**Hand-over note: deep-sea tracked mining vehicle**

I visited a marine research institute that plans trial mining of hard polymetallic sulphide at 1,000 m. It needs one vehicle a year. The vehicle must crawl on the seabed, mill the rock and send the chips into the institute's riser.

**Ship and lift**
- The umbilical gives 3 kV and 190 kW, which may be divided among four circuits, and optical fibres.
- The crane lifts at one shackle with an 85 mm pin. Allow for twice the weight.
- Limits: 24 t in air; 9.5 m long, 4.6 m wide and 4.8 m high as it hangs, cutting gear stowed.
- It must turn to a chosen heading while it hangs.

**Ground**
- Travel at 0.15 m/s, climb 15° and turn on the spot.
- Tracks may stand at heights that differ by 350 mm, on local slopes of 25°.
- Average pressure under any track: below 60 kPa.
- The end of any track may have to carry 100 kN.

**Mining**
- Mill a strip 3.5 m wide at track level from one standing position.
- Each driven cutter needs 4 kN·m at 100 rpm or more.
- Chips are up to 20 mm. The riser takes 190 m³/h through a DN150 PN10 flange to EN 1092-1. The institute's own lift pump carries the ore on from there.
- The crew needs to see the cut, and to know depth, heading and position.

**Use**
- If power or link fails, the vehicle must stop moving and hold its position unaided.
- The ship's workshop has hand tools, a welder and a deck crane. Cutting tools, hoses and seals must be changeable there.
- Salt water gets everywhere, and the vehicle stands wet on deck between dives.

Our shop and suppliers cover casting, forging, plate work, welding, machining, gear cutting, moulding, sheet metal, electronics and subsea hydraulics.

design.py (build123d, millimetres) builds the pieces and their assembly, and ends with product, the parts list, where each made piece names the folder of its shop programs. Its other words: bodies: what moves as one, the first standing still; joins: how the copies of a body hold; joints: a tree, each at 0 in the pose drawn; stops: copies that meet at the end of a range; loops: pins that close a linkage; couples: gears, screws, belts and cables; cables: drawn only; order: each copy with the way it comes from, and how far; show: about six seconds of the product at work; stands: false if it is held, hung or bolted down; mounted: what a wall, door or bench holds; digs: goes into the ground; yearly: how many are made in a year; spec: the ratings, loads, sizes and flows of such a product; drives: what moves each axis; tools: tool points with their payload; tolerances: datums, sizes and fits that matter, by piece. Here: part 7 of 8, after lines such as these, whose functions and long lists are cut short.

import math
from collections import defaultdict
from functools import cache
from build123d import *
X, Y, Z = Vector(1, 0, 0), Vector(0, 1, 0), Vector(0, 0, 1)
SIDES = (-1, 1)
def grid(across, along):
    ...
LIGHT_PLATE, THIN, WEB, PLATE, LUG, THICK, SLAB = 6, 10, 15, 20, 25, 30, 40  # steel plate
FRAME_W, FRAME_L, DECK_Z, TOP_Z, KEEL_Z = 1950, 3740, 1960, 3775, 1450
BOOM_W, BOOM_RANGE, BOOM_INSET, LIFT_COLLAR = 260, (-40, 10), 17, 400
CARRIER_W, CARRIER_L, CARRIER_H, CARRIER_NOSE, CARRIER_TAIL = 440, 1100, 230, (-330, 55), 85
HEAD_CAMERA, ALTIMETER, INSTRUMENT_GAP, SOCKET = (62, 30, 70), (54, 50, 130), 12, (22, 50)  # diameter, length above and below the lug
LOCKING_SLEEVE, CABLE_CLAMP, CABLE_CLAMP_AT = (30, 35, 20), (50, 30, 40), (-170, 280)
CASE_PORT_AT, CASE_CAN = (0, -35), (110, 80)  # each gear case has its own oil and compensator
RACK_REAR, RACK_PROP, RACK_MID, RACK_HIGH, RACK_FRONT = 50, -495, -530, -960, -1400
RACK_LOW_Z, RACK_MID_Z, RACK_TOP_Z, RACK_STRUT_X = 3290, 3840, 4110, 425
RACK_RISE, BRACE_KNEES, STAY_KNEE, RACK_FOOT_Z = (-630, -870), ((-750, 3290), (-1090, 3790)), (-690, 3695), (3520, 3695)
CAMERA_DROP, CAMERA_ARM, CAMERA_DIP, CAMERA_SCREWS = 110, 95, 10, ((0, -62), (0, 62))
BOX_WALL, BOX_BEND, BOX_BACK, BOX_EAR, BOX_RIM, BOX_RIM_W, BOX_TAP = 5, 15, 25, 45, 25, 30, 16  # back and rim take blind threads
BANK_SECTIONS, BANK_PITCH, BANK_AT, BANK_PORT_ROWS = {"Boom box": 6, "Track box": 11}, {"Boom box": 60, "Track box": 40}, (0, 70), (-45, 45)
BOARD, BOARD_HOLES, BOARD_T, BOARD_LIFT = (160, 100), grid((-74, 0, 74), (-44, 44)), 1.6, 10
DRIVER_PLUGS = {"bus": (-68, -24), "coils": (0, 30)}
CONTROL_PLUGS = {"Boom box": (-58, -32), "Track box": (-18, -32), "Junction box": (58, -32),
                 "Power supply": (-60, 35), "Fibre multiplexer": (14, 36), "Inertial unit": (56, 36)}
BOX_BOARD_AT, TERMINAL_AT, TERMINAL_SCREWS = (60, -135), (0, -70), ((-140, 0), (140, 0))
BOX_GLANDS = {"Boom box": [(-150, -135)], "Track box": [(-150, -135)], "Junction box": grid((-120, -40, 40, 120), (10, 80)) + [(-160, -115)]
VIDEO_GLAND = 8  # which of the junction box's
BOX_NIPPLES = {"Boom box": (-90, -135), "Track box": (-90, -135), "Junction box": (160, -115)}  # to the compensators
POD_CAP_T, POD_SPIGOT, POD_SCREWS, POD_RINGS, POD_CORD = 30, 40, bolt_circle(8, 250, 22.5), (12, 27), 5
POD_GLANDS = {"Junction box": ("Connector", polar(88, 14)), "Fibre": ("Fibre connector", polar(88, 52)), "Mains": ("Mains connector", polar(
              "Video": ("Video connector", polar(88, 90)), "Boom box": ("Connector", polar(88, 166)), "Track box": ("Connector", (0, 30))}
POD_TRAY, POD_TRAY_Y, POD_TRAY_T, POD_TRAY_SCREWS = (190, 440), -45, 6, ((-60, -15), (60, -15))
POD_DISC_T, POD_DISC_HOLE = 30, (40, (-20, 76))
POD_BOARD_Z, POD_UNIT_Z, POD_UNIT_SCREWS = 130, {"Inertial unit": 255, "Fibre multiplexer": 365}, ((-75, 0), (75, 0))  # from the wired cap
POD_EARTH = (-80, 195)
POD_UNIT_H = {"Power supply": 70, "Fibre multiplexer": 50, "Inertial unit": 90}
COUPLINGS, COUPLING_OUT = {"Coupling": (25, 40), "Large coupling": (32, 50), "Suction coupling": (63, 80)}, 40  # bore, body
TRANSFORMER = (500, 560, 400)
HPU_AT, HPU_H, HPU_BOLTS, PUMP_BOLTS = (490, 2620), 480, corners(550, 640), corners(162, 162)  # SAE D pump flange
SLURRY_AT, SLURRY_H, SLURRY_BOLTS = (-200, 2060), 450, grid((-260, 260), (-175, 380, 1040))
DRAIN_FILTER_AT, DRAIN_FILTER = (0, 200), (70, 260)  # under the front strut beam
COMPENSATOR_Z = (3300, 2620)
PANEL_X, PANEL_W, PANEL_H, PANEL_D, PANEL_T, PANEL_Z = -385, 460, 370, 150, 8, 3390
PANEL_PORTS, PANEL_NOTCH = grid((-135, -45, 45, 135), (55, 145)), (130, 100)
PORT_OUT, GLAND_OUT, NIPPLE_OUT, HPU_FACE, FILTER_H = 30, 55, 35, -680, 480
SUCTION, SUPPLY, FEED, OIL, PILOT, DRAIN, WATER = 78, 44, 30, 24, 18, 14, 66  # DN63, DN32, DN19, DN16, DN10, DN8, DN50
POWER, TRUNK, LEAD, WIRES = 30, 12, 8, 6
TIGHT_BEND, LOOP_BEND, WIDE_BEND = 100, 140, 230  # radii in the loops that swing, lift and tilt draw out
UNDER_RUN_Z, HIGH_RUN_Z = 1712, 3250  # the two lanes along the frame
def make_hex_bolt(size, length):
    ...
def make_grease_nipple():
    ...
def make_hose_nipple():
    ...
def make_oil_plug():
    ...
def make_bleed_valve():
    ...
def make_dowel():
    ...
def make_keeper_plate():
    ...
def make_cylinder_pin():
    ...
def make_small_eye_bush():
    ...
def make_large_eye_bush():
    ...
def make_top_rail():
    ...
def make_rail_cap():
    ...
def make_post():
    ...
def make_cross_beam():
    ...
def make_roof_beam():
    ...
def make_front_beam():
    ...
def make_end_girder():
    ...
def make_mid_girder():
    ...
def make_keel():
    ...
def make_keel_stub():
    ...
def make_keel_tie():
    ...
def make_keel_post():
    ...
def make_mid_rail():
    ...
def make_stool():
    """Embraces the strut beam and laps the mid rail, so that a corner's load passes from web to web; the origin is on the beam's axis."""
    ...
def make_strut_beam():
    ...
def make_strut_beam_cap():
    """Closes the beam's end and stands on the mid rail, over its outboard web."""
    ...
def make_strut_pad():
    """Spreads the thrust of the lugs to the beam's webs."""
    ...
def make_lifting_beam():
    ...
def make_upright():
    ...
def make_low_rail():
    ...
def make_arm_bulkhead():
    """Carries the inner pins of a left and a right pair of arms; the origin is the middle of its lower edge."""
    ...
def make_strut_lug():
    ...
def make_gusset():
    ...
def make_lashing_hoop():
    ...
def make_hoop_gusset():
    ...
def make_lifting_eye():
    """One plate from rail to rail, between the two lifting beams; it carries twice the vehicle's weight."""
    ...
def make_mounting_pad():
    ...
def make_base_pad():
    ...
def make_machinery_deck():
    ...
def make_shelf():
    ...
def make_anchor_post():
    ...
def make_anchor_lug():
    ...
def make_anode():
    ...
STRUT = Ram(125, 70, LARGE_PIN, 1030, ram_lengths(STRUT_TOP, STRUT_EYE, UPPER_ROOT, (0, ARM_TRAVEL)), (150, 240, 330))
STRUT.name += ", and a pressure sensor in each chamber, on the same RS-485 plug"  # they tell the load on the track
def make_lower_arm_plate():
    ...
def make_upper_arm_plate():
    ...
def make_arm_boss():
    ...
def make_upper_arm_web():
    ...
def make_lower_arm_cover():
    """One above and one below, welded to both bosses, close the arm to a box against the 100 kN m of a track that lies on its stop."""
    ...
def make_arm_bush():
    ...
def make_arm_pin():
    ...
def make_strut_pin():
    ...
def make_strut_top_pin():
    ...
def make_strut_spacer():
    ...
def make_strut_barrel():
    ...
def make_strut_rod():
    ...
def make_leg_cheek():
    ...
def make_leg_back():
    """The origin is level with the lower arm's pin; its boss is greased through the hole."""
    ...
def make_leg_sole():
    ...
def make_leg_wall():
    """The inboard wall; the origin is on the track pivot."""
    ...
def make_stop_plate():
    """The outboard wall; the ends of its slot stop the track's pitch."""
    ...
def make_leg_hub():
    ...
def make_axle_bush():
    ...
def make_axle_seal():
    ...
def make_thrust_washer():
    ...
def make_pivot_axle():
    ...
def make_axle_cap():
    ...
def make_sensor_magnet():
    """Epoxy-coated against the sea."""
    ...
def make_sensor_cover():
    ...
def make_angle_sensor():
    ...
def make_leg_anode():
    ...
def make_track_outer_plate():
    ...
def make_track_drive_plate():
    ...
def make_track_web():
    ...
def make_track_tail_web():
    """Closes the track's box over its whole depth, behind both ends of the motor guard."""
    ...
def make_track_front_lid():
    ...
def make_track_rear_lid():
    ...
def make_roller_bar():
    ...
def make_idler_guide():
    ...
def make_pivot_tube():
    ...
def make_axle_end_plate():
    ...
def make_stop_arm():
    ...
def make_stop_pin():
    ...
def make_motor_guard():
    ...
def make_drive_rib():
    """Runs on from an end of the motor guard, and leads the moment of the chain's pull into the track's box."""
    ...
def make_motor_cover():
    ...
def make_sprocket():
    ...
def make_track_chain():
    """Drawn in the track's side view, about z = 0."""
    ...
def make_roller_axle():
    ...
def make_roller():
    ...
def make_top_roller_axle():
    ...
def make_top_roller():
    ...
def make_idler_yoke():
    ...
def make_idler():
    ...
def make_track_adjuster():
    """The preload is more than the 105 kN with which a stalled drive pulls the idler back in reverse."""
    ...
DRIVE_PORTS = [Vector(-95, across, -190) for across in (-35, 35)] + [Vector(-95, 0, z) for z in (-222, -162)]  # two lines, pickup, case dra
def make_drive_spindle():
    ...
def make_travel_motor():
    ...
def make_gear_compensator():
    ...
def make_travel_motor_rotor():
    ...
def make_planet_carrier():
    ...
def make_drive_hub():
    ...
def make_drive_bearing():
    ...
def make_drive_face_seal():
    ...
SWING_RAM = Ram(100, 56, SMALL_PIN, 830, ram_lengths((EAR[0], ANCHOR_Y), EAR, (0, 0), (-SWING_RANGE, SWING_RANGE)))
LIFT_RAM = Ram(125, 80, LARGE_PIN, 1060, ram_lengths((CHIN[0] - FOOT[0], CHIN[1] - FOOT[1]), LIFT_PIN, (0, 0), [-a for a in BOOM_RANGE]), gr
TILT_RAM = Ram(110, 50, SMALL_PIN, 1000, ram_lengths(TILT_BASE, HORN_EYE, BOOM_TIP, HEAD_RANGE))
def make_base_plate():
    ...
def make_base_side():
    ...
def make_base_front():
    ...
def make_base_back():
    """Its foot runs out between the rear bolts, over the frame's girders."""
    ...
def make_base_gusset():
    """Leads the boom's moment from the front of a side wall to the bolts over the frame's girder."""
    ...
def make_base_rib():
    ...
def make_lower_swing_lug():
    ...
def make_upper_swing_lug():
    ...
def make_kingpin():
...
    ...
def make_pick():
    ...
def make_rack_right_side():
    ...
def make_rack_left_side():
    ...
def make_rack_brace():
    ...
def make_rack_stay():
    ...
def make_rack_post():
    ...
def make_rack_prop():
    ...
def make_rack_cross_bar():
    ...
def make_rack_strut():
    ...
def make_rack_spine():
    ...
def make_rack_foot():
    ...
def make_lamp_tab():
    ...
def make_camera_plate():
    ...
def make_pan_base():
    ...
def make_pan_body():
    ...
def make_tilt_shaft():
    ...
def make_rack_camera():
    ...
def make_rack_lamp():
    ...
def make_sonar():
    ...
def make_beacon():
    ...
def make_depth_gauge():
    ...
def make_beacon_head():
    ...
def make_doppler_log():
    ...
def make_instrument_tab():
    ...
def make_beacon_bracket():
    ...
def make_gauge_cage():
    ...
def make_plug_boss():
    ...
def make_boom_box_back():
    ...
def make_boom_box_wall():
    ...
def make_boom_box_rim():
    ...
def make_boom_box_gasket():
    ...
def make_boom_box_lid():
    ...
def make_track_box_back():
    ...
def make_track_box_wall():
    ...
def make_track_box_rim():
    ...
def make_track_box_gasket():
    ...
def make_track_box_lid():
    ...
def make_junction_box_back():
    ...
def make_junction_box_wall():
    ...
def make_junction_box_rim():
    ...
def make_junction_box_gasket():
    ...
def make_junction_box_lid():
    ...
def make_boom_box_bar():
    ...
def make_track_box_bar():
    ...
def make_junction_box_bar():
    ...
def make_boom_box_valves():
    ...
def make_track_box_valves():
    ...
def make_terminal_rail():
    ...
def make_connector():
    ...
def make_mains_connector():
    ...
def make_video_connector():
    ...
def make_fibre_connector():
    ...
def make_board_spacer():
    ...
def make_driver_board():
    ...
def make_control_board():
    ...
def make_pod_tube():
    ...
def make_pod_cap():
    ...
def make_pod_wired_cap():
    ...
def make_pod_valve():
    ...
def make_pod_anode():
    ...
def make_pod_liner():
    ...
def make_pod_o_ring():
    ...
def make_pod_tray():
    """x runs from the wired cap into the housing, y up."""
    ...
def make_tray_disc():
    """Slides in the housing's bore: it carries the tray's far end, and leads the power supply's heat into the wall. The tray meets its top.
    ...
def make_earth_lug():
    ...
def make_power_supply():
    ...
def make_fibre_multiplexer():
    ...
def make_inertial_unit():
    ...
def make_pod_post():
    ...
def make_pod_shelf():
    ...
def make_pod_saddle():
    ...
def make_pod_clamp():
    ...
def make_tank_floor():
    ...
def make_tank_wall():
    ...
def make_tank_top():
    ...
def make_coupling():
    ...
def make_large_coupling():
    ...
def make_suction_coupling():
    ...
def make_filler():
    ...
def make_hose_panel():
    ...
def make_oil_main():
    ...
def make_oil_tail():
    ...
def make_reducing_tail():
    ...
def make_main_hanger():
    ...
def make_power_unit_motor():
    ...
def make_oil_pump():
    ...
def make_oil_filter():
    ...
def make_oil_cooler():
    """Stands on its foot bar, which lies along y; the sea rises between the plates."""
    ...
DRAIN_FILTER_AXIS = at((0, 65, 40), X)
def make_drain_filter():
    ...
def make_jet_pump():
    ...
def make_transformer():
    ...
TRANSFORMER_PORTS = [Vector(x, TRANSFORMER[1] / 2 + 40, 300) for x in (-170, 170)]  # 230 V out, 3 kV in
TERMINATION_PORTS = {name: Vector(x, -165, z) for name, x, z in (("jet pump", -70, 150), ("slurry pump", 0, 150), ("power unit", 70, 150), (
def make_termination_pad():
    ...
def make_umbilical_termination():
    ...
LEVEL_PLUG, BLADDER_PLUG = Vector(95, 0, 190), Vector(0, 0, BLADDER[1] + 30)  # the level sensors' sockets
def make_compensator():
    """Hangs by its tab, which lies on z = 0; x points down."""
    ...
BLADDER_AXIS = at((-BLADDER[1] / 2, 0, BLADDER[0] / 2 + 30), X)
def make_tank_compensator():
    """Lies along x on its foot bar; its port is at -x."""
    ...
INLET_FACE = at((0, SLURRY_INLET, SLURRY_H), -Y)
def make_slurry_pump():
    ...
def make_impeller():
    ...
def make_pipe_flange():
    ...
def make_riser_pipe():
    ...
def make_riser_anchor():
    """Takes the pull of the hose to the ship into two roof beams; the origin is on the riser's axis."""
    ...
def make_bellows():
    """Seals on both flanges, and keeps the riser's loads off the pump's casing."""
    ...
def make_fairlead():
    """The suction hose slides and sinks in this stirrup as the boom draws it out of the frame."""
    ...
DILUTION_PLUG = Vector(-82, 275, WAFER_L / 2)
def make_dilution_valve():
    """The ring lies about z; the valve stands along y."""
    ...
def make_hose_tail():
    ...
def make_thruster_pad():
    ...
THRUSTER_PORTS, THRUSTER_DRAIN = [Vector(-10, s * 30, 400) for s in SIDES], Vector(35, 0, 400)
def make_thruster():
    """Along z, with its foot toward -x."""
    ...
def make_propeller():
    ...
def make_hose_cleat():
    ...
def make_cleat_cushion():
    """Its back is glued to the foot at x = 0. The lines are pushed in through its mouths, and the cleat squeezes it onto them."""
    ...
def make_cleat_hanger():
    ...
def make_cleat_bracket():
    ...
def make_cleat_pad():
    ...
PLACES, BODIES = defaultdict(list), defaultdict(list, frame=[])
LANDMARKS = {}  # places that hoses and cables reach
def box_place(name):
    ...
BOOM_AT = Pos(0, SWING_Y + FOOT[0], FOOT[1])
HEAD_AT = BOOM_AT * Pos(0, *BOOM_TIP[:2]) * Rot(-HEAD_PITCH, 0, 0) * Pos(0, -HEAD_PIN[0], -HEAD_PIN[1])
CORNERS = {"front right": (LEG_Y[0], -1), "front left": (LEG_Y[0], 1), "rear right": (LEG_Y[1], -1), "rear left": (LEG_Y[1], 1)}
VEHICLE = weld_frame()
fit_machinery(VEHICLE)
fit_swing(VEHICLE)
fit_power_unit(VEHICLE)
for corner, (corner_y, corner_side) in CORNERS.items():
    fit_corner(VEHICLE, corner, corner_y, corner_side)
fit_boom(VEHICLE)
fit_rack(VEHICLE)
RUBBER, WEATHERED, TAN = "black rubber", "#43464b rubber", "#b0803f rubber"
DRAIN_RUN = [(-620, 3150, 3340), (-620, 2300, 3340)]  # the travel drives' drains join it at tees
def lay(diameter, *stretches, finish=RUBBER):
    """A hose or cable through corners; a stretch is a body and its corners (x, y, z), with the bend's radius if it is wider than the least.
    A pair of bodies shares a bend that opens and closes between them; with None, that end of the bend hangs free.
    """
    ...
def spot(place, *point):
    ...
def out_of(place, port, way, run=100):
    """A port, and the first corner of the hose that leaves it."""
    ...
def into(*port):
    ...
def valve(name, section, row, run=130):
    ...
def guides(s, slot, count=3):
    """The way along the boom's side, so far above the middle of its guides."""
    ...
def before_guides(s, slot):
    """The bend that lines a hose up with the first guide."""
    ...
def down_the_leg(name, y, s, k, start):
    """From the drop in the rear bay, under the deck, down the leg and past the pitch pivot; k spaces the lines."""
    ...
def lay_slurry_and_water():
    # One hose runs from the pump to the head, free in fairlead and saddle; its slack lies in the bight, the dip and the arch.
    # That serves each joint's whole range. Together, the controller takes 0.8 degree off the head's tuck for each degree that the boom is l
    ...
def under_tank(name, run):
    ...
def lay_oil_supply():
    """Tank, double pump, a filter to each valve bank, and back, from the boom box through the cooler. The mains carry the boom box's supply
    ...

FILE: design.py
def lay_compensation():
    """Every oil-filled room is kept a little over the sea's pressure; a second line leaves the first at a tee."""
    def box(name):
        return into(box_place(name), (*BOX_NIPPLES[name], -NIPPLE_OUT), -Z, 60)

    lines = {(-1, COMPENSATOR_Z[0]): ([(-760, 2130, 3330), (-760, 2420, 3330), *box("Track box")], [(-740, 1050, 3330), (-760, 820, 2870), (-800, 560, 2860), *box("Boom box")]),
             (-1, COMPENSATOR_Z[1]): ([(-800, 2130, 2650), (-795, 2330, 2520), (-755, 2480, 2400), *box("Junction box")], None),
             (1, COMPENSATOR_Z[0]): ([(800, 2130, 3300), (800, 2500, 2900), *into(LANDMARKS["power"], (0, -80, HPU_H + 340), Z, 265)],
                                     [(650, 1000, 3300), *into(LANDMARKS["transformer"], (150, TRANSFORMER[1] / 2, 140), Y)]),
             (1, COMPENSATOR_Z[1]): ([(800, 2130, 2650), (700, 2400, 2900), *into(LANDMARKS["slurry"], (0, 780, SLURRY_H + 320), Z, 145)],
                                     [(720, 1150, 2650), *into(LANDMARKS["jet_pump"], (0, 0, 305), Z, 330)])}
    for key, (first, second) in lines.items():
        top = spot(LANDMARKS[("compensator", *key)], 80, 0, PLATE + 110)
        lay(TRUNK, ("frame", top, top + Z * 110, *first))
        if second:
            lay(TRUNK, ("frame", top + Z * 50, *second))


def lay_boom_hoses():
    ports = [Pos(PANEL_X + x, -PANEL_D, PANEL_Z + z) for x, z in PANEL_PORTS]
    for k, (port, (section, row)) in enumerate(zip(ports, grid(range(2, 6), (0, 1)))):
        behind, size = into(port, Y * COUPLING_OUT, Y, 175), FEED if k < 4 else OIL
        lay(size, ("frame", *valve("Boom box", section, row, 140), (-770, 45, 3330 + 31 * k), *behind))
        s, slot = (-1, 64 - 31 * k) if k < 6 else (1, 26 * (k - 6))
        # Each hose hangs in a loop for the whole of swing and lift, and comes in to the boom beside its foot pin
        if s < 0:
            run, belly, foot = 220, (-1060 + 30 * k, -280 - 44 * k, 3130, WIDE_BEND), (-260, -120 - 10 * k, 2700 - 40 * k)
        else:  # under the suction hose and over the kingpin
            run, belly, foot = 360, (-200 - 100 * row, -40 - 20 * row, 2970 + 70 * row, LOOP_BEND), (370, 0, 2870 + 60 * row)
        coupling, bend = out_of(port, -Y * COUPLING_OUT, -Y, run)
        start, first = ("frame", coupling, (*bend, LOOP_BEND), belly), [(*foot, LOOP_BEND), before_guides(s, slot)]
        if k < 4:  # cutters
            motor, y = LANDMARKS[("front cutter", "rear cutter")[section - 2]], 32 * row
            over = [(-200, -2400, 2720 - y, 300), (-300 - y, -2900, 2650 - y, 200)] if section == 2 else [(-235, -2310, 2660 - y, 130), (-335 - y, -2010, 2000, 110)]
            lay(FEED, start, ("boom", *first, *guides(s, slot)), ("head", *over, *into(motor, CUTTER_PORTS[row], Z, 135 + y)))
        elif k < 6:
            loop = (*spot(BOOM_AT, -340 + 50 * row, -950 - 500 * row, 130), TIGHT_BEND)
            lay(OIL, start, ("boom", *first, *guides(s, slot, 1 + row), loop), ("lift barrel", *into(LANDMARKS["lift"], LIFT_RAM.ports[row], Y, 110)))
        else:
            rise = (95, 110)[row]  # the cap's port lies close under the suction hose
            lay(OIL, start, ("boom", *first, *guides(s, slot, 2), spot(BOOM_AT, 230, -1250 - 450 * row, 250)),
                ("tilt barrel", spot(LANDMARKS["tilt"], TILT_RAM.ports[row] + Vector(200, rise, 0)), *into(LANDMARKS["tilt"], TILT_RAM.ports[row], Y, rise)))
    tee = spot(HEAD_AT, 244, 0, 330)  # the cutter motors' case drains cross under the carrier
    front, rear = ([spot(HEAD_AT, 330, y, -40), spot(HEAD_AT, -370, y, -40), *into(LANDMARKS[name], CUTTER_DRAIN, Z, 105)] for name, y in (("front cutter", -165), ("rear cutter", 225)))
    dirty, clean = (out_of(LANDMARKS["drain filter"] * DRAIN_FILTER_AXIS, s * Z * DRAIN_FILTER[1] / 2, s * Z, 130) for s in SIDES)
    lay(OIL, ("frame", *clean, *under_tank("boom drain", 190)[::-1]))
    # The drain hangs in one loop beside the swing bracket, and in another behind the head pin
    lay(OIL, ("frame", *dirty, (390, 110, 2910, LOOP_BEND)),
        ("boom", (320, -130, 2240, LOOP_BEND), before_guides(1, -40), *guides(1, -40), (165, -1800, 2775, TIGHT_BEND), (280, -1990, 2350, LOOP_BEND)),
        ("head", (235, -2350, 2670, LOOP_BEND), tee, *front))
    lay(OIL, ("head", tee + (front[0] - tee) / 10, *rear))
    for (s, name), row in grid(zip(SIDES, ("right swing", "left swing")), (0, 1)):  # cross-connected: one pushes while the other pulls
        port = into(LANDMARKS[name], SWING_RAM.ports[row], Y)
        feed = valve("Boom box", 1, row if s < 0 else 1 - row, 110)
        lay(PILOT, ("frame", *feed, (-830, 440, 2900), (-770, 450, 2760), (-740, 820, 2750), (port[0].X, 820 + 40 * row, 2600)), (f"{name} barrel", *port))

def lay_corner_hoses():
    for (name, (y, s)), (strut, travel) in zip(CORNERS.items(), ((9, 7), (10, 8), (3, 5), (4, 6))):
        for row in (0, 1):
            port = into(LANDMARKS[f"{name} strut"], STRUT.ports[row], Y, 75)
            if y < FRAME_L / 2:
                lane = [(-560 + 50 * row + 100 * (s > 0), 1300, HIGH_RUN_Z + 100 * (s > 0)), *[(100, 1200, HIGH_RUN_Z + 100), (370, 1200, HIGH_RUN_Z)] * (s > 0), (s * 370, 950, HIGH_RUN_Z), (s * 370, 950, port[0].Z - 60 * (s > 0))]
            else:
                lane = [(s * 380, 3000, 3050 - 40 * row)]
            lay(PILOT, ("frame", *valve("Track box", strut, row), *lane), (f"{name} strut barrel", *port))
            feed = valve("Track box", travel, row)
            first, leg, *loop, track = down_the_leg(name, y, s, 2 * row, feed[1])
            lay(OIL, ("frame", *feed), first, leg, *loop, (*track, *into(LANDMARKS[f"{name} motor"], DRIVE_PORTS[row if s > 0 else 1 - row], -X, 250)))
        tee = Vector(DRAIN_RUN[1]) + Y * (100 + 25 * strut)
        first, leg, *loop, track = down_the_leg(name, y, s, 3, tee - X * 30)
        lay(DRAIN, ("frame", tee), first, leg, *loop, (*track, *into(LANDMARKS[f"{name} motor"], DRIVE_PORTS[3], -X, 250)))
    for section, (s, name) in enumerate(zip(SIDES, ("right thruster", "left thruster")), 1):
        for row, port in enumerate(THRUSTER_PORTS):
            lay(PILOT, ("frame", *valve("Track box", section, row), (-700, 3500, HIGH_RUN_Z + 30 * row), *[(700, 3500, HIGH_RUN_Z + 30 * row)] * (s > 0), (s * 1050, 3500, HIGH_RUN_Z - 100),
                        (s * 1090, 3650 + 25 * row, 2900), *into(LANDMARKS[name], port, Z, 80 + 25 * row)))
        lay(DRAIN, ("frame", Vector(DRAIN_RUN[0]) - Y * (100 + 20 * s), (-660, 3540, 3340), *[(700, 3540, 3340)] * (s > 0), (s * 1080, 3540, HIGH_RUN_Z - 70),
                    (s * 1130, 3700, 2920), *into(LANDMARKS[name], THRUSTER_DRAIN, Z, 135)))


def on_tray(x, along, rise):
    """A point in the pod: so far from the wired cap, and so high above the tray."""
    return spot(LANDMARKS["Pod wired cap"], x, POD_TRAY_Y + POD_TRAY_T + rise, -POD_SPIGOT - along)


def control_plug(name):
    return CONTROL_PLUGS[name][0], POD_BOARD_Z + CONTROL_PLUGS[name][1], BOARD_LIFT + BOARD_T


def out_of_pod(name, start, rise=None):
    """From a socket on the tray, out through a connector."""
    (x, y), cap = POD_GLANDS[name][1], LANDMARKS["Pod wired cap"]
    rise = rise or max(y - POD_TRAY_Y - POD_TRAY_T, start[2] + 42)
    return [on_tray(*start), on_tray(*start[:2], rise), spot(cap, x, y, -POD_SPIGOT - 25), spot(cap, x, y, 190)]


def on_unit(name, x):
    return x, POD_UNIT_Z[name], POD_UNIT_H[name]


def on_supply(x):
    """A terminal on the power supply's upper side, behind the hole in the disc."""
    return POD_DISC_HOLE[1][0] + x, POD_TRAY[1] + POD_DISC_T + 55, 48 - POD_TRAY_Y - POD_TRAY_T


def lay_power():
    """Each motor and the controls have their own cores in the umbilical, and their own cable from its termination."""
    low, high = (out_of(LANDMARKS["transformer"], port, Y, 130) for port in TRANSFORMER_PORTS)
    ship = {name: out_of(LANDMARKS["termination"], port, -Y, port.Z) for name, port in TERMINATION_PORTS.items()}
    lay(POWER, ("frame", *ship["power unit"], (590, 1110, 3400), (590, 1500, 3150), *into(LANDMARKS["power"], (45, 0, HPU_H + 340), Z, 300)))
    lay(POWER, ("frame", *ship["slurry pump"], (520, 1110, 3400), (480, 1500, 3200), (400, 2500, 3050), *into(LANDMARKS["slurry"], (0, 920, SLURRY_H + 320), Z, 250)))
    lay(PILOT, ("frame", *ship["jet pump"], (450, 1110, 3400), (330, 1200, 2750), (90, 1200, 2560), *into(LANDMARKS["jet_pump"], (40, 0, 305), Z, 150)))
    lay(PILOT, ("frame", *ship["controls"], (620, 1185, 3450), high[0]))
    through_disc = POD_DISC_HOLE[1][1] - POD_TRAY_Y - POD_TRAY_T
    supply = out_of_pod("Mains", on_supply(0), through_disc + 16)
    lay(TRUNK, ("frame", *supply[:2], (*supply[2], 200), supply[3], (-480, 2350, 3260), (-300, 1700, 3260), (280, 1300, 3420), *low[::-1]))
    lay(LEAD, ("frame", *out_of_pod("Fibre", on_unit("Fibre multiplexer", 45)), (-540, 2350, 3520), (400, 1185, 3520), *ship["fibre"][::-1]))
    earth_pin = into(LANDMARKS["Pod wired cap"] * Pos(*POD_GLANDS["Mains"][1], POD_CAP_T), (0, -9, -24), -Z, POD_CAP_T + POD_SPIGOT - 5)
    lay(4, ("frame", on_tray(POD_EARTH[0] + 18, POD_EARTH[1], 2.7), on_tray(-40, POD_EARTH[1], 2.7), on_tray(-35, POD_EARTH[1] - 5, 45),
            *earth_pin), finish="#9fb020 plastic")  # the earth core runs from the connector to its own stud
    for unit, socket, rise in (("Power supply", on_supply(8), through_disc - 5), ("Fibre multiplexer", on_unit("Fibre multiplexer", 20), 100),
                               ("Inertial unit", on_unit("Inertial unit", 35), 115)):
        plug = control_plug(unit)
        lay(WIRES, ("frame", on_tray(*plug), on_tray(*plug[:2], rise), on_tray(*socket[:2], rise), on_tray(*socket)))


def lay_controls():
    def gland(name, k, inside):
        """From a point in a box, out through a connector."""
        place, (x, y) = box_place(name), BOX_GLANDS[name][k]
        return [spot(place, *inside), spot(place, *inside[:2], BOX_BACK + 80), spot(place, x, y, BOX_BACK + 80), spot(place, x, y, -110)]

    plug, coils = ((BOX_BOARD_AT[0] + x, BOX_BOARD_AT[1] + y, BOX_BACK + BOARD_LIFT + BOARD_T) for x, y in DRIVER_PLUGS.values())
    lay(LEAD, ("frame", *out_of_pod("Track box", control_plug("Track box")), (-700, 2600, 2985), *gland("Track box", 0, plug)[::-1]))
    lay(LEAD, ("frame", *out_of_pod("Boom box", control_plug("Boom box")), (-520, 2350, 3200), (-600, 1000, 3200), (-790, 800, 2900), (-790, 560, 2900), *gland("Boom box", 0, plug)[::-1]))
    for name in BANK_SECTIONS:
        place = box_place(name)
        lay(LEAD, ("frame", *out_of(place, coils, Z, 114), *into(place, (coils[0], BANK_AT[1] - 30, BOX_BACK + 97), Z, 28)))
    ways = [gland("Junction box", k, (32 * k - 112, TERMINAL_AT[1], BOX_BACK + 47)) for k in range(8)]
    lay(LEAD, ("frame", *out_of_pod("Junction box", control_plug("Junction box")), (-720, 2400, 2700), *ways[7][::-1]))
    video = gland("Junction box", VIDEO_GLAND, (-80, TERMINAL_AT[1] - 20, BOX_BACK + 47))
    lay(LEAD, ("frame", *out_of_pod("Video", on_unit("Fibre multiplexer", 0)), (-640, 2560, 2700), *video[::-1]), finish="#2a4a8a rubber")

    # A cable to each corner, with moulded branches to the pitch sensor and the strut
    for (name, (y, s)), way in zip(CORNERS.items(), (ways[6], ways[4], ways[0], ways[2])):
        first, leg, *loop, track = down_the_leg(name, y, s, 1, way[-1])
        lay(LEAD, ("frame", *way), first, leg, *loop, (*track, *into(LANDMARKS[f"{name} motor"], DRIVE_PORTS[2], -X, 250)))
        splice = Vector(first[-1]) + (Vector(leg[1][:3]) - Vector(first[-1])) * 0.15
        lay(LEAD, ("frame", splice), (f"{name} leg", (s * 760, splice.Y, 1250, 100), (s * 690, y + 150, 1005, 60), *into(LANDMARKS[f"{name} sensor"], (0, 0, 30), Z, 90)))
        lay(LEAD, ("frame", splice, (s * 640, splice.Y - 60, 2050, 100)), (f"{name} strut barrel", (s * 500, y + 130, 2450), *into(LANDMARKS[f"{name} strut"], STRUT.ports[2], Y, 40)))
    lay(LEAD, ("frame", *ways[1], (-740, 3540, 2560), (-1050, 3560, 2600), *into(LANDMARKS["Depth gauge"], (47, 0, 70), Z, 120)))

    # The Doppler log, and the compensators' level sensors: a cable to each side's pair, with a moulded branch, and one to the tank's
    log, tank, left, right = (gland("Junction box", VIDEO_GLAND + 1 + k, (64 * k - 112, TERMINAL_AT[1] + 20, BOX_BACK + 47)) for k in range(4))
    lay(LEAD, ("frame", *log, (-690, 2930, 2400), (-690, 2930, 1760), (-100, 2800, 1760), *into(LANDMARKS["Doppler log"], (72, 0, 110), Z, 120)))
    lay(LEAD, ("frame", *tank, (-540, 2850, 2700), (-540, 2850, 3440), (700, 3100, 3440), *into(LANDMARKS["bladder"] * BLADDER_AXIS, BLADDER_PLUG, Z, 90)))
    for s, way in zip(SIDES, ([*right, (-795, 2400, 2600)], [*left, (-560, 2770, 2700), (-560, 2770, 3420), (760, 2400, 3420)])):
        high, low = (into(LANDMARKS["compensator", s, z] * Pos(0, 0, PLATE), LEVEL_PLUG, Z, 60) for z in COMPENSATOR_Z)
        near, far = (high, low)[::s]
        fork = Vector(s * 795, near[0].Y, near[0].Z)
        lay(LEAD, ("frame", *way, fork, *near))
        lay(LEAD, ("frame", fork + s * 40 * X, (fork.X + s * 40, far[0].Y, far[0].Z), *far))
    lay(LEAD, ("frame", *out_of(LANDMARKS["Beacon"], (72, 0, 120), Z, 60), (-900, 2100, 3480), (-500, 2500, 3590), *into(LANDMARKS["Beacon head"], (52, 0, 70), Z, 170)))

    # Boom and head
    lane = [(-700, 2600, 3120), (-740, 1000, HIGH_RUN_Z), (-790, 780, 3480), (-790, 60, 3480)]
    trunk = guides(-1, 91)
    splice = spot(HEAD_AT, -60, -440, CARRIER_H - 20)
    clamped = [spot(HEAD_AT, -(BOOM_W + CABLE_CLAMP[2]) / 2, CABLE_CLAMP_AT[0] + run, CABLE_CLAMP_AT[1]) for run in (70, -170)]
    # One loop for swing and lift, and one behind the head pin for tilt
    lay(PILOT, ("frame", (-790, 300, 3480), lane[-1], (-700, -100, 3400), (-980, -80, 3130, LOOP_BEND), (-700, -10, 2850, 200), (-330, 30, 3110, LOOP_BEND)),
        ("boom", (-150, -170, 2890, LOOP_BEND), *trunk, (-215, -1810, 2905, TIGHT_BEND), (-300, -1890, 2500, TIGHT_BEND)),
        ("head", (-220, -2330, 2830, 200), *clamped, splice), finish=WEATHERED)
    lay(LEAD, ("frame", *ways[5], *lane[:-1], (-790, 300, 3480)))
    for piece, size, rise in (("Head camera", HEAD_CAMERA, 200), ("Altimeter", ALTIMETER, 130)):
        plug, above = out_of(LANDMARKS[piece], socket_top(*size).position, Z, rise)
        lay(LEAD, ("head", splice, (-40, -3270, 2440, 100), (-40, plug.Y + 130, above.Z, 85), (*above, 40), plug))
    for name in ("front cutter", "rear cutter"):
        pickup = into(LANDMARKS[name, "Speed pickup"], (0, 0, 50), Z, 150)
        lay(LEAD, ("head", splice, (250, splice.Y, splice.Z), (270, pickup[0].Y, 2450), *pickup))
        level = into(LANDMARKS[name, "Case compensator"], (0, 0, CASE_CAN[1] + NIPPLE_OUT), Z, 70)
        lay(LEAD, ("head", pickup[0] + (Vector(270, pickup[0].Y, 2450) - pickup[0]) / 3, *level))
    lay(LEAD, ("boom", trunk[0] + (trunk[1] - trunk[0]) / 4, (-380, -520, 2860, 80)), ("lift barrel", *into(LANDMARKS["lift"], LIFT_RAM.ports[2], Y, 130)))
    lay(LEAD, ("boom", trunk[1] + (trunk[2] - trunk[1]) / 8, (-190, -1330, 3420, 80)), ("tilt barrel", *into(LANDMARKS["tilt"], TILT_RAM.ports[2], Y, 50)))
    lay(LEAD, ("frame", Vector(lane[0]) + (Vector(lane[1]) - Vector(lane[0])) * 0.9, (-640, 1150, 2600)), ("right swing barrel", *into(LANDMARKS["right swing"], SWING_RAM.ports[2], Y)))

    # Rack, and the dilution valve
    knot, roof = Vector(-RACK_STRUT_X + 30, RACK_HIGH + 25, RACK_TOP_Z - 60), Vector(-400, 900, 3830)
    lay(LEAD, ("frame", *ways[3], (-660, 2600, 3150), (-400, 1300, 3500), roof, (-400, -120, 3830), (-395, -330, STAY_KNEE[1] + 30), (-395, STAY_KNEE[0], STAY_KNEE[1] + 30), knot))
    lay(LEAD, ("frame", (-530, 1950, 3325), *into(LANDMARKS["slurry"] * INLET_FACE, DILUTION_PLUG, Y, 400)))
    for piece, body, port, way, x, low in (("Rack camera", "camera tilt", (-120, 0, 59), -X, -330, 3400), ("Rack lamp", "camera tilt", (-120, 0, 62), -X, -170, 3480),
                                           ("pan", "camera pan", (0, 80, 20 - CAMERA_DROP), Y, -250, 3400)):
        lay(LEAD, ("frame", knot, (x, -1060, low, 60)), (body, *into(LANDMARKS[piece], port, way, 50)))
    lay(LEAD, ("frame", knot, (-560, -1150, 3400, 40), (-480, -1330, 4330), *into(LANDMARKS["Sonar"], (47, 0, 90), Z, 80)))


lay_slurry_and_water()
lay_oil_supply()
lay_compensation()
lay_boom_hoses()
lay_corner_hoses()
lay_power()
lay_controls()

if __name__ == "__main__":
    assembly = Compound(children=[
        *[place * make_grease_nipple() for place in PLACES["Grease nipple"]],  # Grease nipple
        *[place * make_hose_nipple() for place in PLACES["Hose nipple"]],  # Hose nipple
        *[place * make_oil_plug() for place in PLACES["Oil plug"]],  # Oil plug
        *[place * make_bleed_valve() for place in PLACES["Bleed valve"]],  # Bleed valve
        *[place * make_dowel() for place in PLACES["Dowel"]],  # Dowel
        *[place * make_keeper_plate() for place in PLACES["Keeper plate"]],  # Keeper plate
        *[place * make_cylinder_pin() for place in PLACES["Cylinder pin"]],  # Cylinder pin
        *[place * make_small_eye_bush() for place in PLACES["Small eye bush"]],  # Small eye bush
        *[place * make_large_eye_bush() for place in PLACES["Large eye bush"]],  # Large eye bush
        *[place * make_top_rail() for place in PLACES["Top rail"]],  # Top rail
        *[place * make_rail_cap() for place in PLACES["Rail cap"]],  # Rail cap
        *[place * make_post() for place in PLACES["Post"]],  # Post
        *[place * make_cross_beam() for place in PLACES["Cross beam"]],  # Cross beam
        *[place * make_roof_beam() for place in PLACES["Roof beam"]],  # Roof beam
        *[place * make_front_beam() for place in PLACES["Front beam"]],  # Front beam
        *[place * make_end_girder() for place in PLACES["End girder"]],  # End girder
        *[place * make_mid_girder() for place in PLACES["Mid girder"]],  # Mid girder
        *[place * make_keel() for place in PLACES["Keel"]],  # Keel
        *[place * make_keel_stub() for place in PLACES["Keel stub"]],  # Keel stub
        *[place * make_keel_tie() for place in PLACES["Keel tie"]],  # Keel tie
        *[place * make_keel_post() for place in PLACES["Keel post"]],  # Keel post
        *[place * make_mid_rail() for place in PLACES["Mid rail"]],  # Mid rail
        *[place * make_stool() for place in PLACES["Stool"]],  # Stool
        *[place * make_strut_beam() for place in PLACES["Strut beam"]],  # Strut beam
        *[place * make_strut_beam_cap() for place in PLACES["Strut beam cap"]],  # Strut beam cap
        *[place * make_strut_pad() for place in PLACES["Strut pad"]],  # Strut pad
        *[place * make_lifting_beam() for place in PLACES["Lifting beam"]],  # Lifting beam
        *[place * make_upright() for place in PLACES["Upright"]],  # Upright
        *[place * make_low_rail() for place in PLACES["Low rail"]],  # Low rail
        *[place * make_arm_bulkhead() for place in PLACES["Arm bulkhead"]],  # Arm bulkhead
        *[place * make_strut_lug() for place in PLACES["Strut lug"]],  # Strut lug
        *[place * make_gusset() for place in PLACES["Gusset"]],  # Gusset
        *[place * make_lashing_hoop() for place in PLACES["Lashing hoop"]],  # Lashing hoop
        *[place * make_hoop_gusset() for place in PLACES["Hoop gusset"]],  # Hoop gusset
        *[place * make_lifting_eye() for place in PLACES["Lifting eye"]],  # Lifting eye
        *[place * make_mounting_pad() for place in PLACES["Mounting pad"]],  # Mounting pad
        *[place * make_base_pad() for place in PLACES["Base pad"]],  # Base pad
        *[place * make_machinery_deck() for place in PLACES["Machinery deck"]],  # Machinery deck
        *[place * make_shelf() for place in PLACES["Shelf"]],  # Shelf
        *[place * make_anchor_post() for place in PLACES["Anchor post"]],  # Anchor post
        *[place * make_anchor_lug() for place in PLACES["Anchor lug"]],  # Anchor lug
        *[place * make_anode() for place in PLACES["Anode"]],  # Anode
        *[place * make_lower_arm_plate() for place in PLACES["Lower arm plate"]],  # Lower arm plate
        *[place * make_upper_arm_plate() for place in PLACES["Upper arm plate"]],  # Upper arm plate
        *[place * make_arm_boss() for place in PLACES["Arm boss"]],  # Arm boss
        *[place * make_upper_arm_web() for place in PLACES["Upper arm web"]],  # Upper arm web
        *[place * make_lower_arm_cover() for place in PLACES["Lower arm cover"]],  # Lower arm cover
        *[place * make_arm_bush() for place in PLACES["Arm bush"]],  # Arm bush
        *[place * make_arm_pin() for place in PLACES["Arm pin"]],  # Arm pin
        *[place * make_strut_pin() for place in PLACES["Strut pin"]],  # Strut pin
        *[place * make_strut_top_pin() for place in PLACES["Strut top pin"]],  # Strut top pin
        *[place * make_strut_spacer() for place in PLACES["Strut spacer"]],  # Strut spacer
        *[place * make_strut_barrel() for place in PLACES["Strut barrel"]],  # Strut barrel
        *[place * make_strut_rod() for place in PLACES["Strut rod"]],  # Strut rod
        *[place * make_leg_cheek() for place in PLACES["Leg cheek"]],  # Leg cheek
        *[place * make_leg_back() for place in PLACES["Leg back"]],  # Leg back
        *[place * make_leg_sole() for place in PLACES["Leg sole"]],  # Leg sole
        *[place * make_leg_wall() for place in PLACES["Leg wall"]],  # Leg wall
        *[place * make_stop_plate() for place in PLACES["Stop plate"]],  # Stop plate
        *[place * make_leg_hub() for place in PLACES["Leg hub"]],  # Leg hub
        *[place * make_axle_bush() for place in PLACES["Axle bush"]],  # Axle bush
        *[place * make_axle_seal() for place in PLACES["Axle seal"]],  # Axle seal
        *[place * make_thrust_washer() for place in PLACES["Thrust washer"]],  # Thrust washer
        *[place * make_pivot_axle() for place in PLACES["Pivot axle"]],  # Pivot axle
        *[place * make_axle_cap() for place in PLACES["Axle cap"]],  # Axle cap
        *[place * make_sensor_magnet() for place in PLACES["Sensor magnet"]],  # Sensor magnet
        *[place * make_sensor_cover() for place in PLACES["Sensor cover"]],  # Sensor cover
        *[place * make_angle_sensor() for place in PLACES["Angle sensor"]],  # Angle sensor
        *[place * make_leg_anode() for place in PLACES["Leg anode"]],  # Leg anode
        *[place * make_track_outer_plate() for place in PLACES["Track outer plate"]],  # Track outer plate
        *[place * make_track_drive_plate() for place in PLACES["Track drive plate"]],  # Track drive plate
        *[place * make_track_web() for place in PLACES["Track web"]],  # Track web
        *[place * make_track_tail_web() for place in PLACES["Track tail web"]],  # Track tail web
        *[place * make_track_front_lid() for place in PLACES["Track front lid"]],  # Track front lid
        *[place * make_track_rear_lid() for place in PLACES["Track rear lid"]],  # Track rear lid
        *[place * make_roller_bar() for place in PLACES["Roller bar"]],  # Roller bar
        *[place * make_idler_guide() for place in PLACES["Idler guide"]],  # Idler guide
        *[place * make_pivot_tube() for place in PLACES["Pivot tube"]],  # Pivot tube
        *[place * make_axle_end_plate() for place in PLACES["Axle end plate"]],  # Axle end plate
        *[place * make_stop_arm() for place in PLACES["Stop arm"]],  # Stop arm
        *[place * make_stop_pin() for place in PLACES["Stop pin"]],  # Stop pin
        *[place * make_motor_guard() for place in PLACES["Motor guard"]],  # Motor guard
        *[place * make_drive_rib() for place in PLACES["Drive rib"]],  # Drive rib
        *[place * make_motor_cover() for place in PLACES["Motor cover"]],  # Motor cover
        *[place * make_sprocket() for place in PLACES["Sprocket"]],  # Sprocket
        *[place * make_track_chain() for place in PLACES["Track chain"]],  # Track chain
        *[place * make_roller_axle() for place in PLACES["Roller axle"]],  # Roller axle
        *[place * make_roller() for place in PLACES["Roller"]],  # Roller
        *[place * make_top_roller_axle() for place in PLACES["Top roller axle"]],  # Top roller axle
        *[place * make_top_roller() for place in PLACES["Top roller"]],  # Top roller
        *[place * make_idler_yoke() for place in PLACES["Idler yoke"]],  # Idler yoke
        *[place * make_idler() for place in PLACES["Idler"]],  # Idler
        *[place * make_track_adjuster() for place in PLACES["Track adjuster"]],  # Track adjuster
        *[place * make_drive_spindle() for place in PLACES["Drive spindle"]],  # Drive spindle
        *[place * make_travel_motor() for place in PLACES["Travel motor"]],  # Travel motor
        *[place * make_gear_compensator() for place in PLACES["Gear compensator"]],  # Gear compensator
        *[place * make_travel_motor_rotor() for place in PLACES["Travel motor rotor"]],  # Travel motor rotor
        *[place * make_planet_carrier() for place in PLACES["Planet carrier"]],  # Planet carrier
        *[place * make_drive_hub() for place in PLACES["Drive hub"]],  # Drive hub
        *[place * make_drive_bearing() for place in PLACES["Drive bearing"]],  # Drive bearing
        *[place * make_drive_face_seal() for place in PLACES["Drive face seal"]],  # Drive face seal
        *[place * make_base_plate() for place in PLACES["Base plate"]],  # Base plate
        *[place * make_base_side() for place in PLACES["Base side"]],  # Base side
        *[place * make_base_front() for place in PLACES["Base front"]],  # Base front
        *[place * make_base_back() for place in PLACES["Base back"]],  # Base back
        *[place * make_base_gusset() for place in PLACES["Base gusset"]],  # Base gusset
        *[place * make_base_rib() for place in PLACES["Base rib"]],  # Base rib
        *[place * make_lower_swing_lug() for place in PLACES["Lower swing lug"]],  # Lower swing lug
        *[place * make_upper_swing_lug() for place in PLACES["Upper swing lug"]],  # Upper swing lug
        *[place * make_kingpin() for place in PLACES["Kingpin"]],  # Kingpin
        *[place * make_kingpost() for place in PLACES["Kingpost"]],  # Kingpost
        *[place * make_swing_bush() for place in PLACES["Swing bush"]],  # Swing bush
        *[place * make_bracket_floor() for place in PLACES["Bracket floor"]],  # Bracket floor
        *[place * make_bracket_ear() for place in PLACES["Bracket ear"]],  # Bracket ear
        *[place * make_ear_web() for place in PLACES["Ear web"]],  # Ear web
        *[place * make_ear_rib() for place in PLACES["Ear rib"]],  # Ear rib
        *[place * make_bracket_side() for place in PLACES["Bracket side"]],  # Bracket side
        *[place * make_bracket_shelf() for place in PLACES["Bracket shelf"]],  # Bracket shelf
        *[place * make_bracket_crown() for place in PLACES["Bracket crown"]],  # Bracket crown
        *[place * make_bracket_apron() for place in PLACES["Bracket apron"]],  # Bracket apron
        *[place * make_bracket_rib() for place in PLACES["Bracket rib"]],  # Bracket rib
        *[place * make_bracket_web() for place in PLACES["Bracket web"]],  # Bracket web
        *[place * make_bracket_stiffener() for place in PLACES["Bracket stiffener"]],  # Bracket stiffener
        *[place * make_chin_lug() for place in PLACES["Chin lug"]],  # Chin lug
        *[place * make_chin_pin() for place in PLACES["Chin pin"]],  # Chin pin
        *[place * make_chin_spacer() for place in PLACES["Chin spacer"]],  # Chin spacer
        *[place * make_foot_pin() for place in PLACES["Foot pin"]],  # Foot pin
        *[place * make_foot_boss() for place in PLACES["Foot boss"]],  # Foot boss
        *[place * make_foot_bush() for place in PLACES["Foot bush"]],  # Foot bush
        *[place * make_boom_side() for place in PLACES["Boom side"]],  # Boom side
        *[place * make_boom_top() for place in PLACES["Boom top"]],  # Boom top
        *[place * make_boom_bottom() for place in PLACES["Boom bottom"]],  # Boom bottom
        *[place * make_knee_baffle() for place in PLACES["Knee baffle"]],  # Knee baffle
        *[place * make_lift_baffle() for place in PLACES["Lift baffle"]],  # Lift baffle
        *[place * make_fork_baffle() for place in PLACES["Fork baffle"]],  # Fork baffle
        *[place * make_tilt_baffle() for place in PLACES["Tilt baffle"]],  # Tilt baffle
        *[place * make_fork_doubler() for place in PLACES["Fork doubler"]],  # Fork doubler
        *[place * make_head_pin() for place in PLACES["Head pin"]],  # Head pin
        *[place * make_lift_lug() for place in PLACES["Lift lug"]],  # Lift lug
        *[place * make_lift_pin() for place in PLACES["Lift pin"]],  # Lift pin
        *[place * make_tilt_lug() for place in PLACES["Tilt lug"]],  # Tilt lug
        *[place * make_saddle_post() for place in PLACES["Saddle post"]],  # Saddle post
        *[place * make_saddle_rung() for place in PLACES["Saddle rung"]],  # Saddle rung
        *[place * make_saddle_cradle() for place in PLACES["Saddle cradle"]],  # Saddle cradle
        *[place * make_rubbing_bar() for place in PLACES["Rubbing bar"]],  # Rubbing bar
        *[place * make_guide_foot() for place in PLACES["Guide foot"]],  # Guide foot
        *[place * make_hose_guide() for place in PLACES["Hose guide"]],  # Hose guide
        *[place * make_swing_barrel() for place in PLACES["Swing barrel"]],  # Swing barrel
        *[place * make_swing_rod() for place in PLACES["Swing rod"]],  # Swing rod
        *[place * make_lift_barrel() for place in PLACES["Lift barrel"]],  # Lift barrel
        *[place * make_lift_rod() for place in PLACES["Lift rod"]],  # Lift rod
        *[place * make_tilt_barrel() for place in PLACES["Tilt barrel"]],  # Tilt barrel
        *[place * make_tilt_rod() for place in PLACES["Tilt rod"]],  # Tilt rod
        *[place * make_carrier_floor() for place in PLACES["Carrier floor"]],  # Carrier floor
        *[place * make_carrier_side() for place in PLACES["Carrier side"]],  # Carrier side
        *[place * make_carrier_deck() for place in PLACES["Carrier deck"]],  # Carrier deck
        *[place * make_carrier_wall() for place in PLACES["Carrier wall"]],  # Carrier wall
        *[place * make_carrier_tail() for place in PLACES["Carrier tail"]],  # Carrier tail
        *[place * make_horn() for place in PLACES["Horn"]],  # Horn
        *[place * make_head_boss() for place in PLACES["Head boss"]],  # Head boss
        *[place * make_head_bush() for place in PLACES["Head bush"]],  # Head bush
        *[place * make_coaming() for place in PLACES["Coaming"]],  # Coaming
        *[place * make_sensor_stalk() for place in PLACES["Sensor stalk"]],  # Sensor stalk
        *[place * make_head_camera() for place in PLACES["Head camera"]],  # Head camera
        *[place * make_altimeter() for place in PLACES["Altimeter"]],  # Altimeter
        *[place * make_locking_sleeve() for place in PLACES["Locking sleeve"]],  # Locking sleeve
        *[place * make_cable_clamp() for place in PLACES["Cable clamp"]],  # Cable clamp
        *[place * make_neck() for place in PLACES["Neck"]],  # Neck
        *[place * make_neck_rib() for place in PLACES["Neck rib"]],  # Neck rib

        *[place * make_neck_flange() for place in PLACES["Neck flange"]],  # Neck flange
        *[place * make_head_pipe() for place in PLACES["Head pipe"]],  # Head pipe
        *[place * make_slurry_tail() for place in PLACES["Slurry tail"]],  # Slurry tail
        *[place * make_water_tail() for place in PLACES["Water tail"]],  # Water tail
        *[place * make_mouth_roof() for place in PLACES["Mouth roof"]],  # Mouth roof
        *[place * make_suction_mouth() for place in PLACES["Suction mouth"]],  # Suction mouth
        *[place * make_mouth_skirt() for place in PLACES["Mouth skirt"]],  # Mouth skirt
        *[place * make_mouth_end() for place in PLACES["Mouth end"]],  # Mouth end
        *[place * make_grille() for place in PLACES["Grille"]],  # Grille
        *[place * make_mouth_hanger() for place in PLACES["Mouth hanger"]],  # Mouth hanger
        *[place * make_jet_manifold() for place in PLACES["Jet manifold"]],  # Jet manifold
        *[place * make_left_jet_manifold() for place in PLACES["Left jet manifold"]],  # Left jet manifold
        *[place * make_jet_cap() for place in PLACES["Jet cap"]],  # Jet cap
        *[place * make_jet_inlet() for place in PLACES["Jet inlet"]],  # Jet inlet
        *[place * make_jet_feed() for place in PLACES["Jet feed"]],  # Jet feed
        *[place * make_jet_feed_stand() for place in PLACES["Jet feed stand"]],  # Jet feed stand
        *[place * make_jet_flange() for place in PLACES["Jet flange"]],  # Jet flange
        *[place * make_jet_hose_tail() for place in PLACES["Jet hose tail"]],  # Jet hose tail
        *[place * make_gear_case_plate() for place in PLACES["Gear case plate"]],  # Gear case plate
        *[place * make_motor_plate() for place in PLACES["Motor plate"]],  # Motor plate
        *[place * make_gear_case_rim() for place in PLACES["Gear case rim"]],  # Gear case rim
        *[place * make_nose_strap() for place in PLACES["Nose strap"]],  # Nose strap
        *[place * make_sump_plug() for place in PLACES["Sump plug"]],  # Sump plug
        *[place * make_wheel_rest() for place in PLACES["Wheel rest"]],  # Wheel rest
        *[place * make_cutter_end_wall() for place in PLACES["Cutter end wall"]],  # Cutter end wall
        *[place * make_flange_rib() for place in PLACES["Flange rib"]],  # Flange rib
        *[place * make_cutter_flange() for place in PLACES["Cutter flange"]],  # Cutter flange
        *[place * make_case_o_ring() for place in PLACES["Case O-ring"]],  # Case O-ring
        *[place * make_motor_cowl() for place in PLACES["Motor cowl"]],  # Motor cowl
        *[place * make_drum_wheel() for place in PLACES["Drum wheel"]],  # Drum wheel
        *[place * make_idler_gear() for place in PLACES["Idler gear"]],  # Idler gear
        *[place * make_pinion() for place in PLACES["Pinion"]],  # Pinion
        *[place * make_needle_cage() for place in PLACES["Needle cage"]],  # Needle cage
        *[place * make_idler_washer() for place in PLACES["Idler washer"]],  # Idler washer
        *[place * make_idler_pin() for place in PLACES["Idler pin"]],  # Idler pin
        *[place * make_nose_o_ring() for place in PLACES["Nose O-ring"]],  # Nose O-ring
        *[place * make_pin_o_ring() for place in PLACES["Pin O-ring"]],  # Pin O-ring
        *[place * make_pinion_washer() for place in PLACES["Pinion washer"]],  # Pinion washer
        *[place * make_cutter_motor() for place in PLACES["Cutter motor"]],  # Cutter motor
        *[place * make_cutter_motor_shaft() for place in PLACES["Cutter motor shaft"]],  # Cutter motor shaft
        *[place * make_gear_cover() for place in PLACES["Gear cover"]],  # Gear cover
        *[place * make_gear_cover_gasket() for place in PLACES["Gear cover gasket"]],  # Gear cover gasket
        *[place * make_speed_pickup() for place in PLACES["Speed pickup"]],  # Speed pickup
        *[place * make_case_compensator() for place in PLACES["Case compensator"]],  # Case compensator
        *[place * make_drum_shaft() for place in PLACES["Drum shaft"]],  # Drum shaft
        *[place * make_wheel_key() for place in PLACES["Wheel key"]],  # Wheel key
        *[place * make_drum_key() for place in PLACES["Drum key"]],  # Drum key
        *[place * make_wheel_spacer() for place in PLACES["Wheel spacer"]],  # Wheel spacer
        *[place * make_bearing_shim() for place in PLACES["Bearing shim"]],  # Bearing shim
        *[place * make_seal_sleeve() for place in PLACES["Seal sleeve"]],  # Seal sleeve
        *[place * make_seal_cup() for place in PLACES["Seal cup"]],  # Seal cup
        *[place * make_sleeve_o_ring() for place in PLACES["Sleeve O-ring"]],  # Sleeve O-ring
        *[place * make_carrier_o_ring() for place in PLACES["Carrier O-ring"]],  # Carrier O-ring
        *[place * make_bearing_carrier() for place in PLACES["Bearing carrier"]],  # Bearing carrier
        *[place * make_bearing_cup() for place in PLACES["Bearing cup"]],  # Bearing cup
        *[place * make_bearing_cone() for place in PLACES["Bearing cone"]],  # Bearing cone
        *[place * make_drum_seal() for place in PLACES["Drum seal"]],  # Drum seal
        *[place * make_drum() for place in PLACES["Drum"]],  # Drum
        *[place * make_drum_cap() for place in PLACES["Drum cap"]],  # Drum cap
        *[place * make_drum_cover() for place in PLACES["Drum cover"]],  # Drum cover
        *[place * make_pick_box() for place in PLACES["Pick box"]],  # Pick box
        *[place * make_gauge_box() for place in PLACES["Gauge box"]],  # Gauge box
        *[place * make_pick() for place in PLACES["Pick"]],  # Pick
        *[place * make_rack_right_side() for place in PLACES["Rack right side"]],  # Rack right side
        *[place * make_rack_left_side() for place in PLACES["Rack left side"]],  # Rack left side
        *[place * make_rack_brace() for place in PLACES["Rack brace"]],  # Rack brace
        *[place * make_rack_stay() for place in PLACES["Rack stay"]],  # Rack stay
        *[place * make_rack_post() for place in PLACES["Rack post"]],  # Rack post
        *[place * make_rack_prop() for place in PLACES["Rack prop"]],  # Rack prop
        *[place * make_rack_cross_bar() for place in PLACES["Rack cross bar"]],  # Rack cross bar
        *[place * make_rack_strut() for place in PLACES["Rack strut"]],  # Rack strut
        *[place * make_rack_spine() for place in PLACES["Rack spine"]],  # Rack spine
        *[place * make_rack_foot() for place in PLACES["Rack foot"]],  # Rack foot
        *[place * make_lamp_tab() for place in PLACES["Lamp tab"]],  # Lamp tab
        *[place * make_camera_plate() for place in PLACES["Camera plate"]],  # Camera plate
        *[place * make_pan_base() for place in PLACES["Pan base"]],  # Pan base
        *[place * make_pan_body() for place in PLACES["Pan body"]],  # Pan body
        *[place * make_tilt_shaft() for place in PLACES["Tilt shaft"]],  # Tilt shaft
        *[place * make_rack_camera() for place in PLACES["Rack camera"]],  # Rack camera
        *[place * make_rack_lamp() for place in PLACES["Rack lamp"]],  # Rack lamp
        *[place * make_sonar() for place in PLACES["Sonar"]],  # Sonar
        *[place * make_beacon() for place in PLACES["Beacon"]],  # Beacon
        *[place * make_depth_gauge() for place in PLACES["Depth gauge"]],  # Depth gauge
        *[place * make_beacon_head() for place in PLACES["Beacon head"]],  # Beacon head
        *[place * make_doppler_log() for place in PLACES["Doppler log"]],  # Doppler log
        *[place * make_instrument_tab() for place in PLACES["Instrument tab"]],  # Instrument tab
        *[place * make_beacon_bracket() for place in PLACES["Beacon bracket"]],  # Beacon bracket
        *[place * make_gauge_cage() for place in PLACES["Gauge cage"]],  # Gauge cage
        *[place * make_plug_boss() for place in PLACES["Plug boss"]],  # Plug boss
        *[place * make_boom_box_back() for place in PLACES["Boom box back"]],  # Boom box back
        *[place * make_boom_box_wall() for place in PLACES["Boom box wall"]],  # Boom box wall
        *[place * make_boom_box_rim() for place in PLACES["Boom box rim"]],  # Boom box rim
        *[place * make_boom_box_gasket() for place in PLACES["Boom box gasket"]],  # Boom box gasket
        *[place * make_boom_box_lid() for place in PLACES["Boom box lid"]],  # Boom box lid
        *[place * make_track_box_back() for place in PLACES["Track box back"]],  # Track box back
        *[place * make_track_box_wall() for place in PLACES["Track box wall"]],  # Track box wall
        *[place * make_track_box_rim() for place in PLACES["Track box rim"]],  # Track box rim
        *[place * make_track_box_gasket() for place in PLACES["Track box gasket"]],  # Track box gasket
        *[place * make_track_box_lid() for place in PLACES["Track box lid"]],  # Track box lid
        *[place * make_junction_box_back() for place in PLACES["Junction box back"]],  # Junction box back
        *[place * make_junction_box_wall() for place in PLACES["Junction box wall"]],  # Junction box wall
        *[place * make_junction_box_rim() for place in PLACES["Junction box rim"]],  # Junction box rim
        *[place * make_junction_box_gasket() for place in PLACES["Junction box gasket"]],  # Junction box gasket
        *[place * make_junction_box_lid() for place in PLACES["Junction box lid"]],  # Junction box lid
        *[place * make_boom_box_bar() for place in PLACES["Boom box bar"]],  # Boom box bar
        *[place * make_track_box_bar() for place in PLACES["Track box bar"]],  # Track box bar
        *[place * make_junction_box_bar() for place in PLACES["Junction box bar"]],  # Junction box bar
        *[place * make_boom_box_valves() for place in PLACES["Boom box valves"]],  # Boom box valves
        *[place * make_track_box_valves() for place in PLACES["Track box valves"]],  # Track box valves
        *[place * make_terminal_rail() for place in PLACES["Terminal rail"]],  # Terminal rail
        *[place * make_connector() for place in PLACES["Connector"]],  # Connector
        *[place * make_mains_connector() for place in PLACES["Mains connector"]],  # Mains connector
        *[place * make_video_connector() for place in PLACES["Video connector"]],  # Video connector
        *[place * make_fibre_connector() for place in PLACES["Fibre connector"]],  # Fibre connector
        *[place * make_board_spacer() for place in PLACES["Board spacer"]],  # Board spacer
        *[place * make_driver_board() for place in PLACES["Driver board"]],  # Driver board
        *[place * make_control_board() for place in PLACES["Control board"]],  # Control board
        *[place * make_pod_tube() for place in PLACES["Pod tube"]],  # Pod tube
        *[place * make_pod_cap() for place in PLACES["Pod cap"]],  # Pod cap
        *[place * make_pod_wired_cap() for place in PLACES["Pod wired cap"]],  # Pod wired cap
        *[place * make_pod_valve() for place in PLACES["Pod valve"]],  # Pod valve
        *[place * make_pod_anode() for place in PLACES["Pod anode"]],  # Pod anode
        *[place * make_pod_liner() for place in PLACES["Pod liner"]],  # Pod liner
        *[place * make_pod_o_ring() for place in PLACES["Pod O-ring"]],  # Pod O-ring
        *[place * make_pod_tray() for place in PLACES["Pod tray"]],  # Pod tray
        *[place * make_tray_disc() for place in PLACES["Tray disc"]],  # Tray disc
        *[place * make_earth_lug() for place in PLACES["Earth lug"]],  # Earth lug
        *[place * make_power_supply() for place in PLACES["Power supply"]],  # Power supply
        *[place * make_fibre_multiplexer() for place in PLACES["Fibre multiplexer"]],  # Fibre multiplexer
        *[place * make_inertial_unit() for place in PLACES["Inertial unit"]],  # Inertial unit
        *[place * make_pod_post() for place in PLACES["Pod post"]],  # Pod post
        *[place * make_pod_shelf() for place in PLACES["Pod shelf"]],  # Pod shelf
        *[place * make_pod_saddle() for place in PLACES["Pod saddle"]],  # Pod saddle
        *[place * make_pod_clamp() for place in PLACES["Pod clamp"]],  # Pod clamp
        *[place * make_tank_floor() for place in PLACES["Tank floor"]],  # Tank floor
        *[place * make_tank_wall() for place in PLACES["Tank wall"]],  # Tank wall
        *[place * make_tank_top() for place in PLACES["Tank top"]],  # Tank top
        *[place * make_coupling() for place in PLACES["Coupling"]],  # Coupling
        *[place * make_large_coupling() for place in PLACES["Large coupling"]],  # Large coupling
        *[place * make_suction_coupling() for place in PLACES["Suction coupling"]],  # Suction coupling
        *[place * make_filler() for place in PLACES["Filler"]],  # Filler
        *[place * make_hose_panel() for place in PLACES["Hose panel"]],  # Hose panel
        *[place * make_oil_main() for place in PLACES["Oil main"]],  # Oil main
        *[place * make_oil_tail() for place in PLACES["Oil tail"]],  # Oil tail
        *[place * make_reducing_tail() for place in PLACES["Reducing tail"]],  # Reducing tail
        *[place * make_main_hanger() for place in PLACES["Main hanger"]],  # Main hanger
        *[place * make_power_unit_motor() for place in PLACES["Power unit motor"]],  # Power unit motor
        *[place * make_oil_pump() for place in PLACES["Oil pump"]],  # Oil pump
        *[place * make_oil_filter() for place in PLACES["Oil filter"]],  # Oil filter
        *[place * make_oil_cooler() for place in PLACES["Oil cooler"]],  # Oil cooler
        *[place * make_drain_filter() for place in PLACES["Drain filter"]],  # Drain filter
        *[place * make_jet_pump() for place in PLACES["Jet pump"]],  # Jet pump
        *[place * make_transformer() for place in PLACES["Transformer"]],  # Transformer
        *[place * make_termination_pad() for place in PLACES["Termination pad"]],  # Termination pad
        *[place * make_umbilical_termination() for place in PLACES["Umbilical termination"]],  # Umbilical termination
        *[place * make_compensator() for place in PLACES["Compensator"]],  # Compensator
        *[place * make_tank_compensator() for place in PLACES["Tank compensator"]],  # Tank compensator
        *[place * make_slurry_pump() for place in PLACES["Slurry pump"]],  # Slurry pump
        *[place * make_impeller() for place in PLACES["Impeller"]],  # Impeller
        *[place * make_pipe_flange() for place in PLACES["Pipe flange"]],  # Pipe flange
        *[place * make_riser_pipe() for place in PLACES["Riser pipe"]],  # Riser pipe
        *[place * make_riser_anchor() for place in PLACES["Riser anchor"]],  # Riser anchor
        *[place * make_bellows() for place in PLACES["Bellows"]],  # Bellows
        *[place * make_fairlead() for place in PLACES["Fairlead"]],  # Fairlead
        *[place * make_dilution_valve() for place in PLACES["Dilution valve"]],  # Dilution valve
        *[place * make_hose_tail() for place in PLACES["Hose tail"]],  # Hose tail
        *[place * make_thruster_pad() for place in PLACES["Thruster pad"]],  # Thruster pad
        *[place * make_thruster() for place in PLACES["Thruster"]],  # Thruster
        *[place * make_propeller() for place in PLACES["Propeller"]],  # Propeller
        *[place * make_hose_cleat() for place in PLACES["Hose cleat"]],  # Hose cleat
        *[place * make_cleat_cushion() for place in PLACES["Cleat cushion"]],  # Cleat cushion
        *[place * make_cleat_hanger() for place in PLACES["Cleat hanger"]],  # Cleat hanger
        *[place * make_cleat_bracket() for place in PLACES["Cleat bracket"]],  # Cleat bracket
        *[place * make_cleat_pad() for place in PLACES["Cleat pad"]],  # Cleat pad
        *[place * make_hex_bolt(8, 20) for place in PLACES["Bolt M8x20"]],  # Bolt M8x20
        *[place * make_hex_bolt(10, 20) for place in PLACES["Bolt M10x20"]],  # Bolt M10x20
        *[place * make_hex_bolt(10, 25) for place in PLACES["Bolt M10x25"]],  # Bolt M10x25
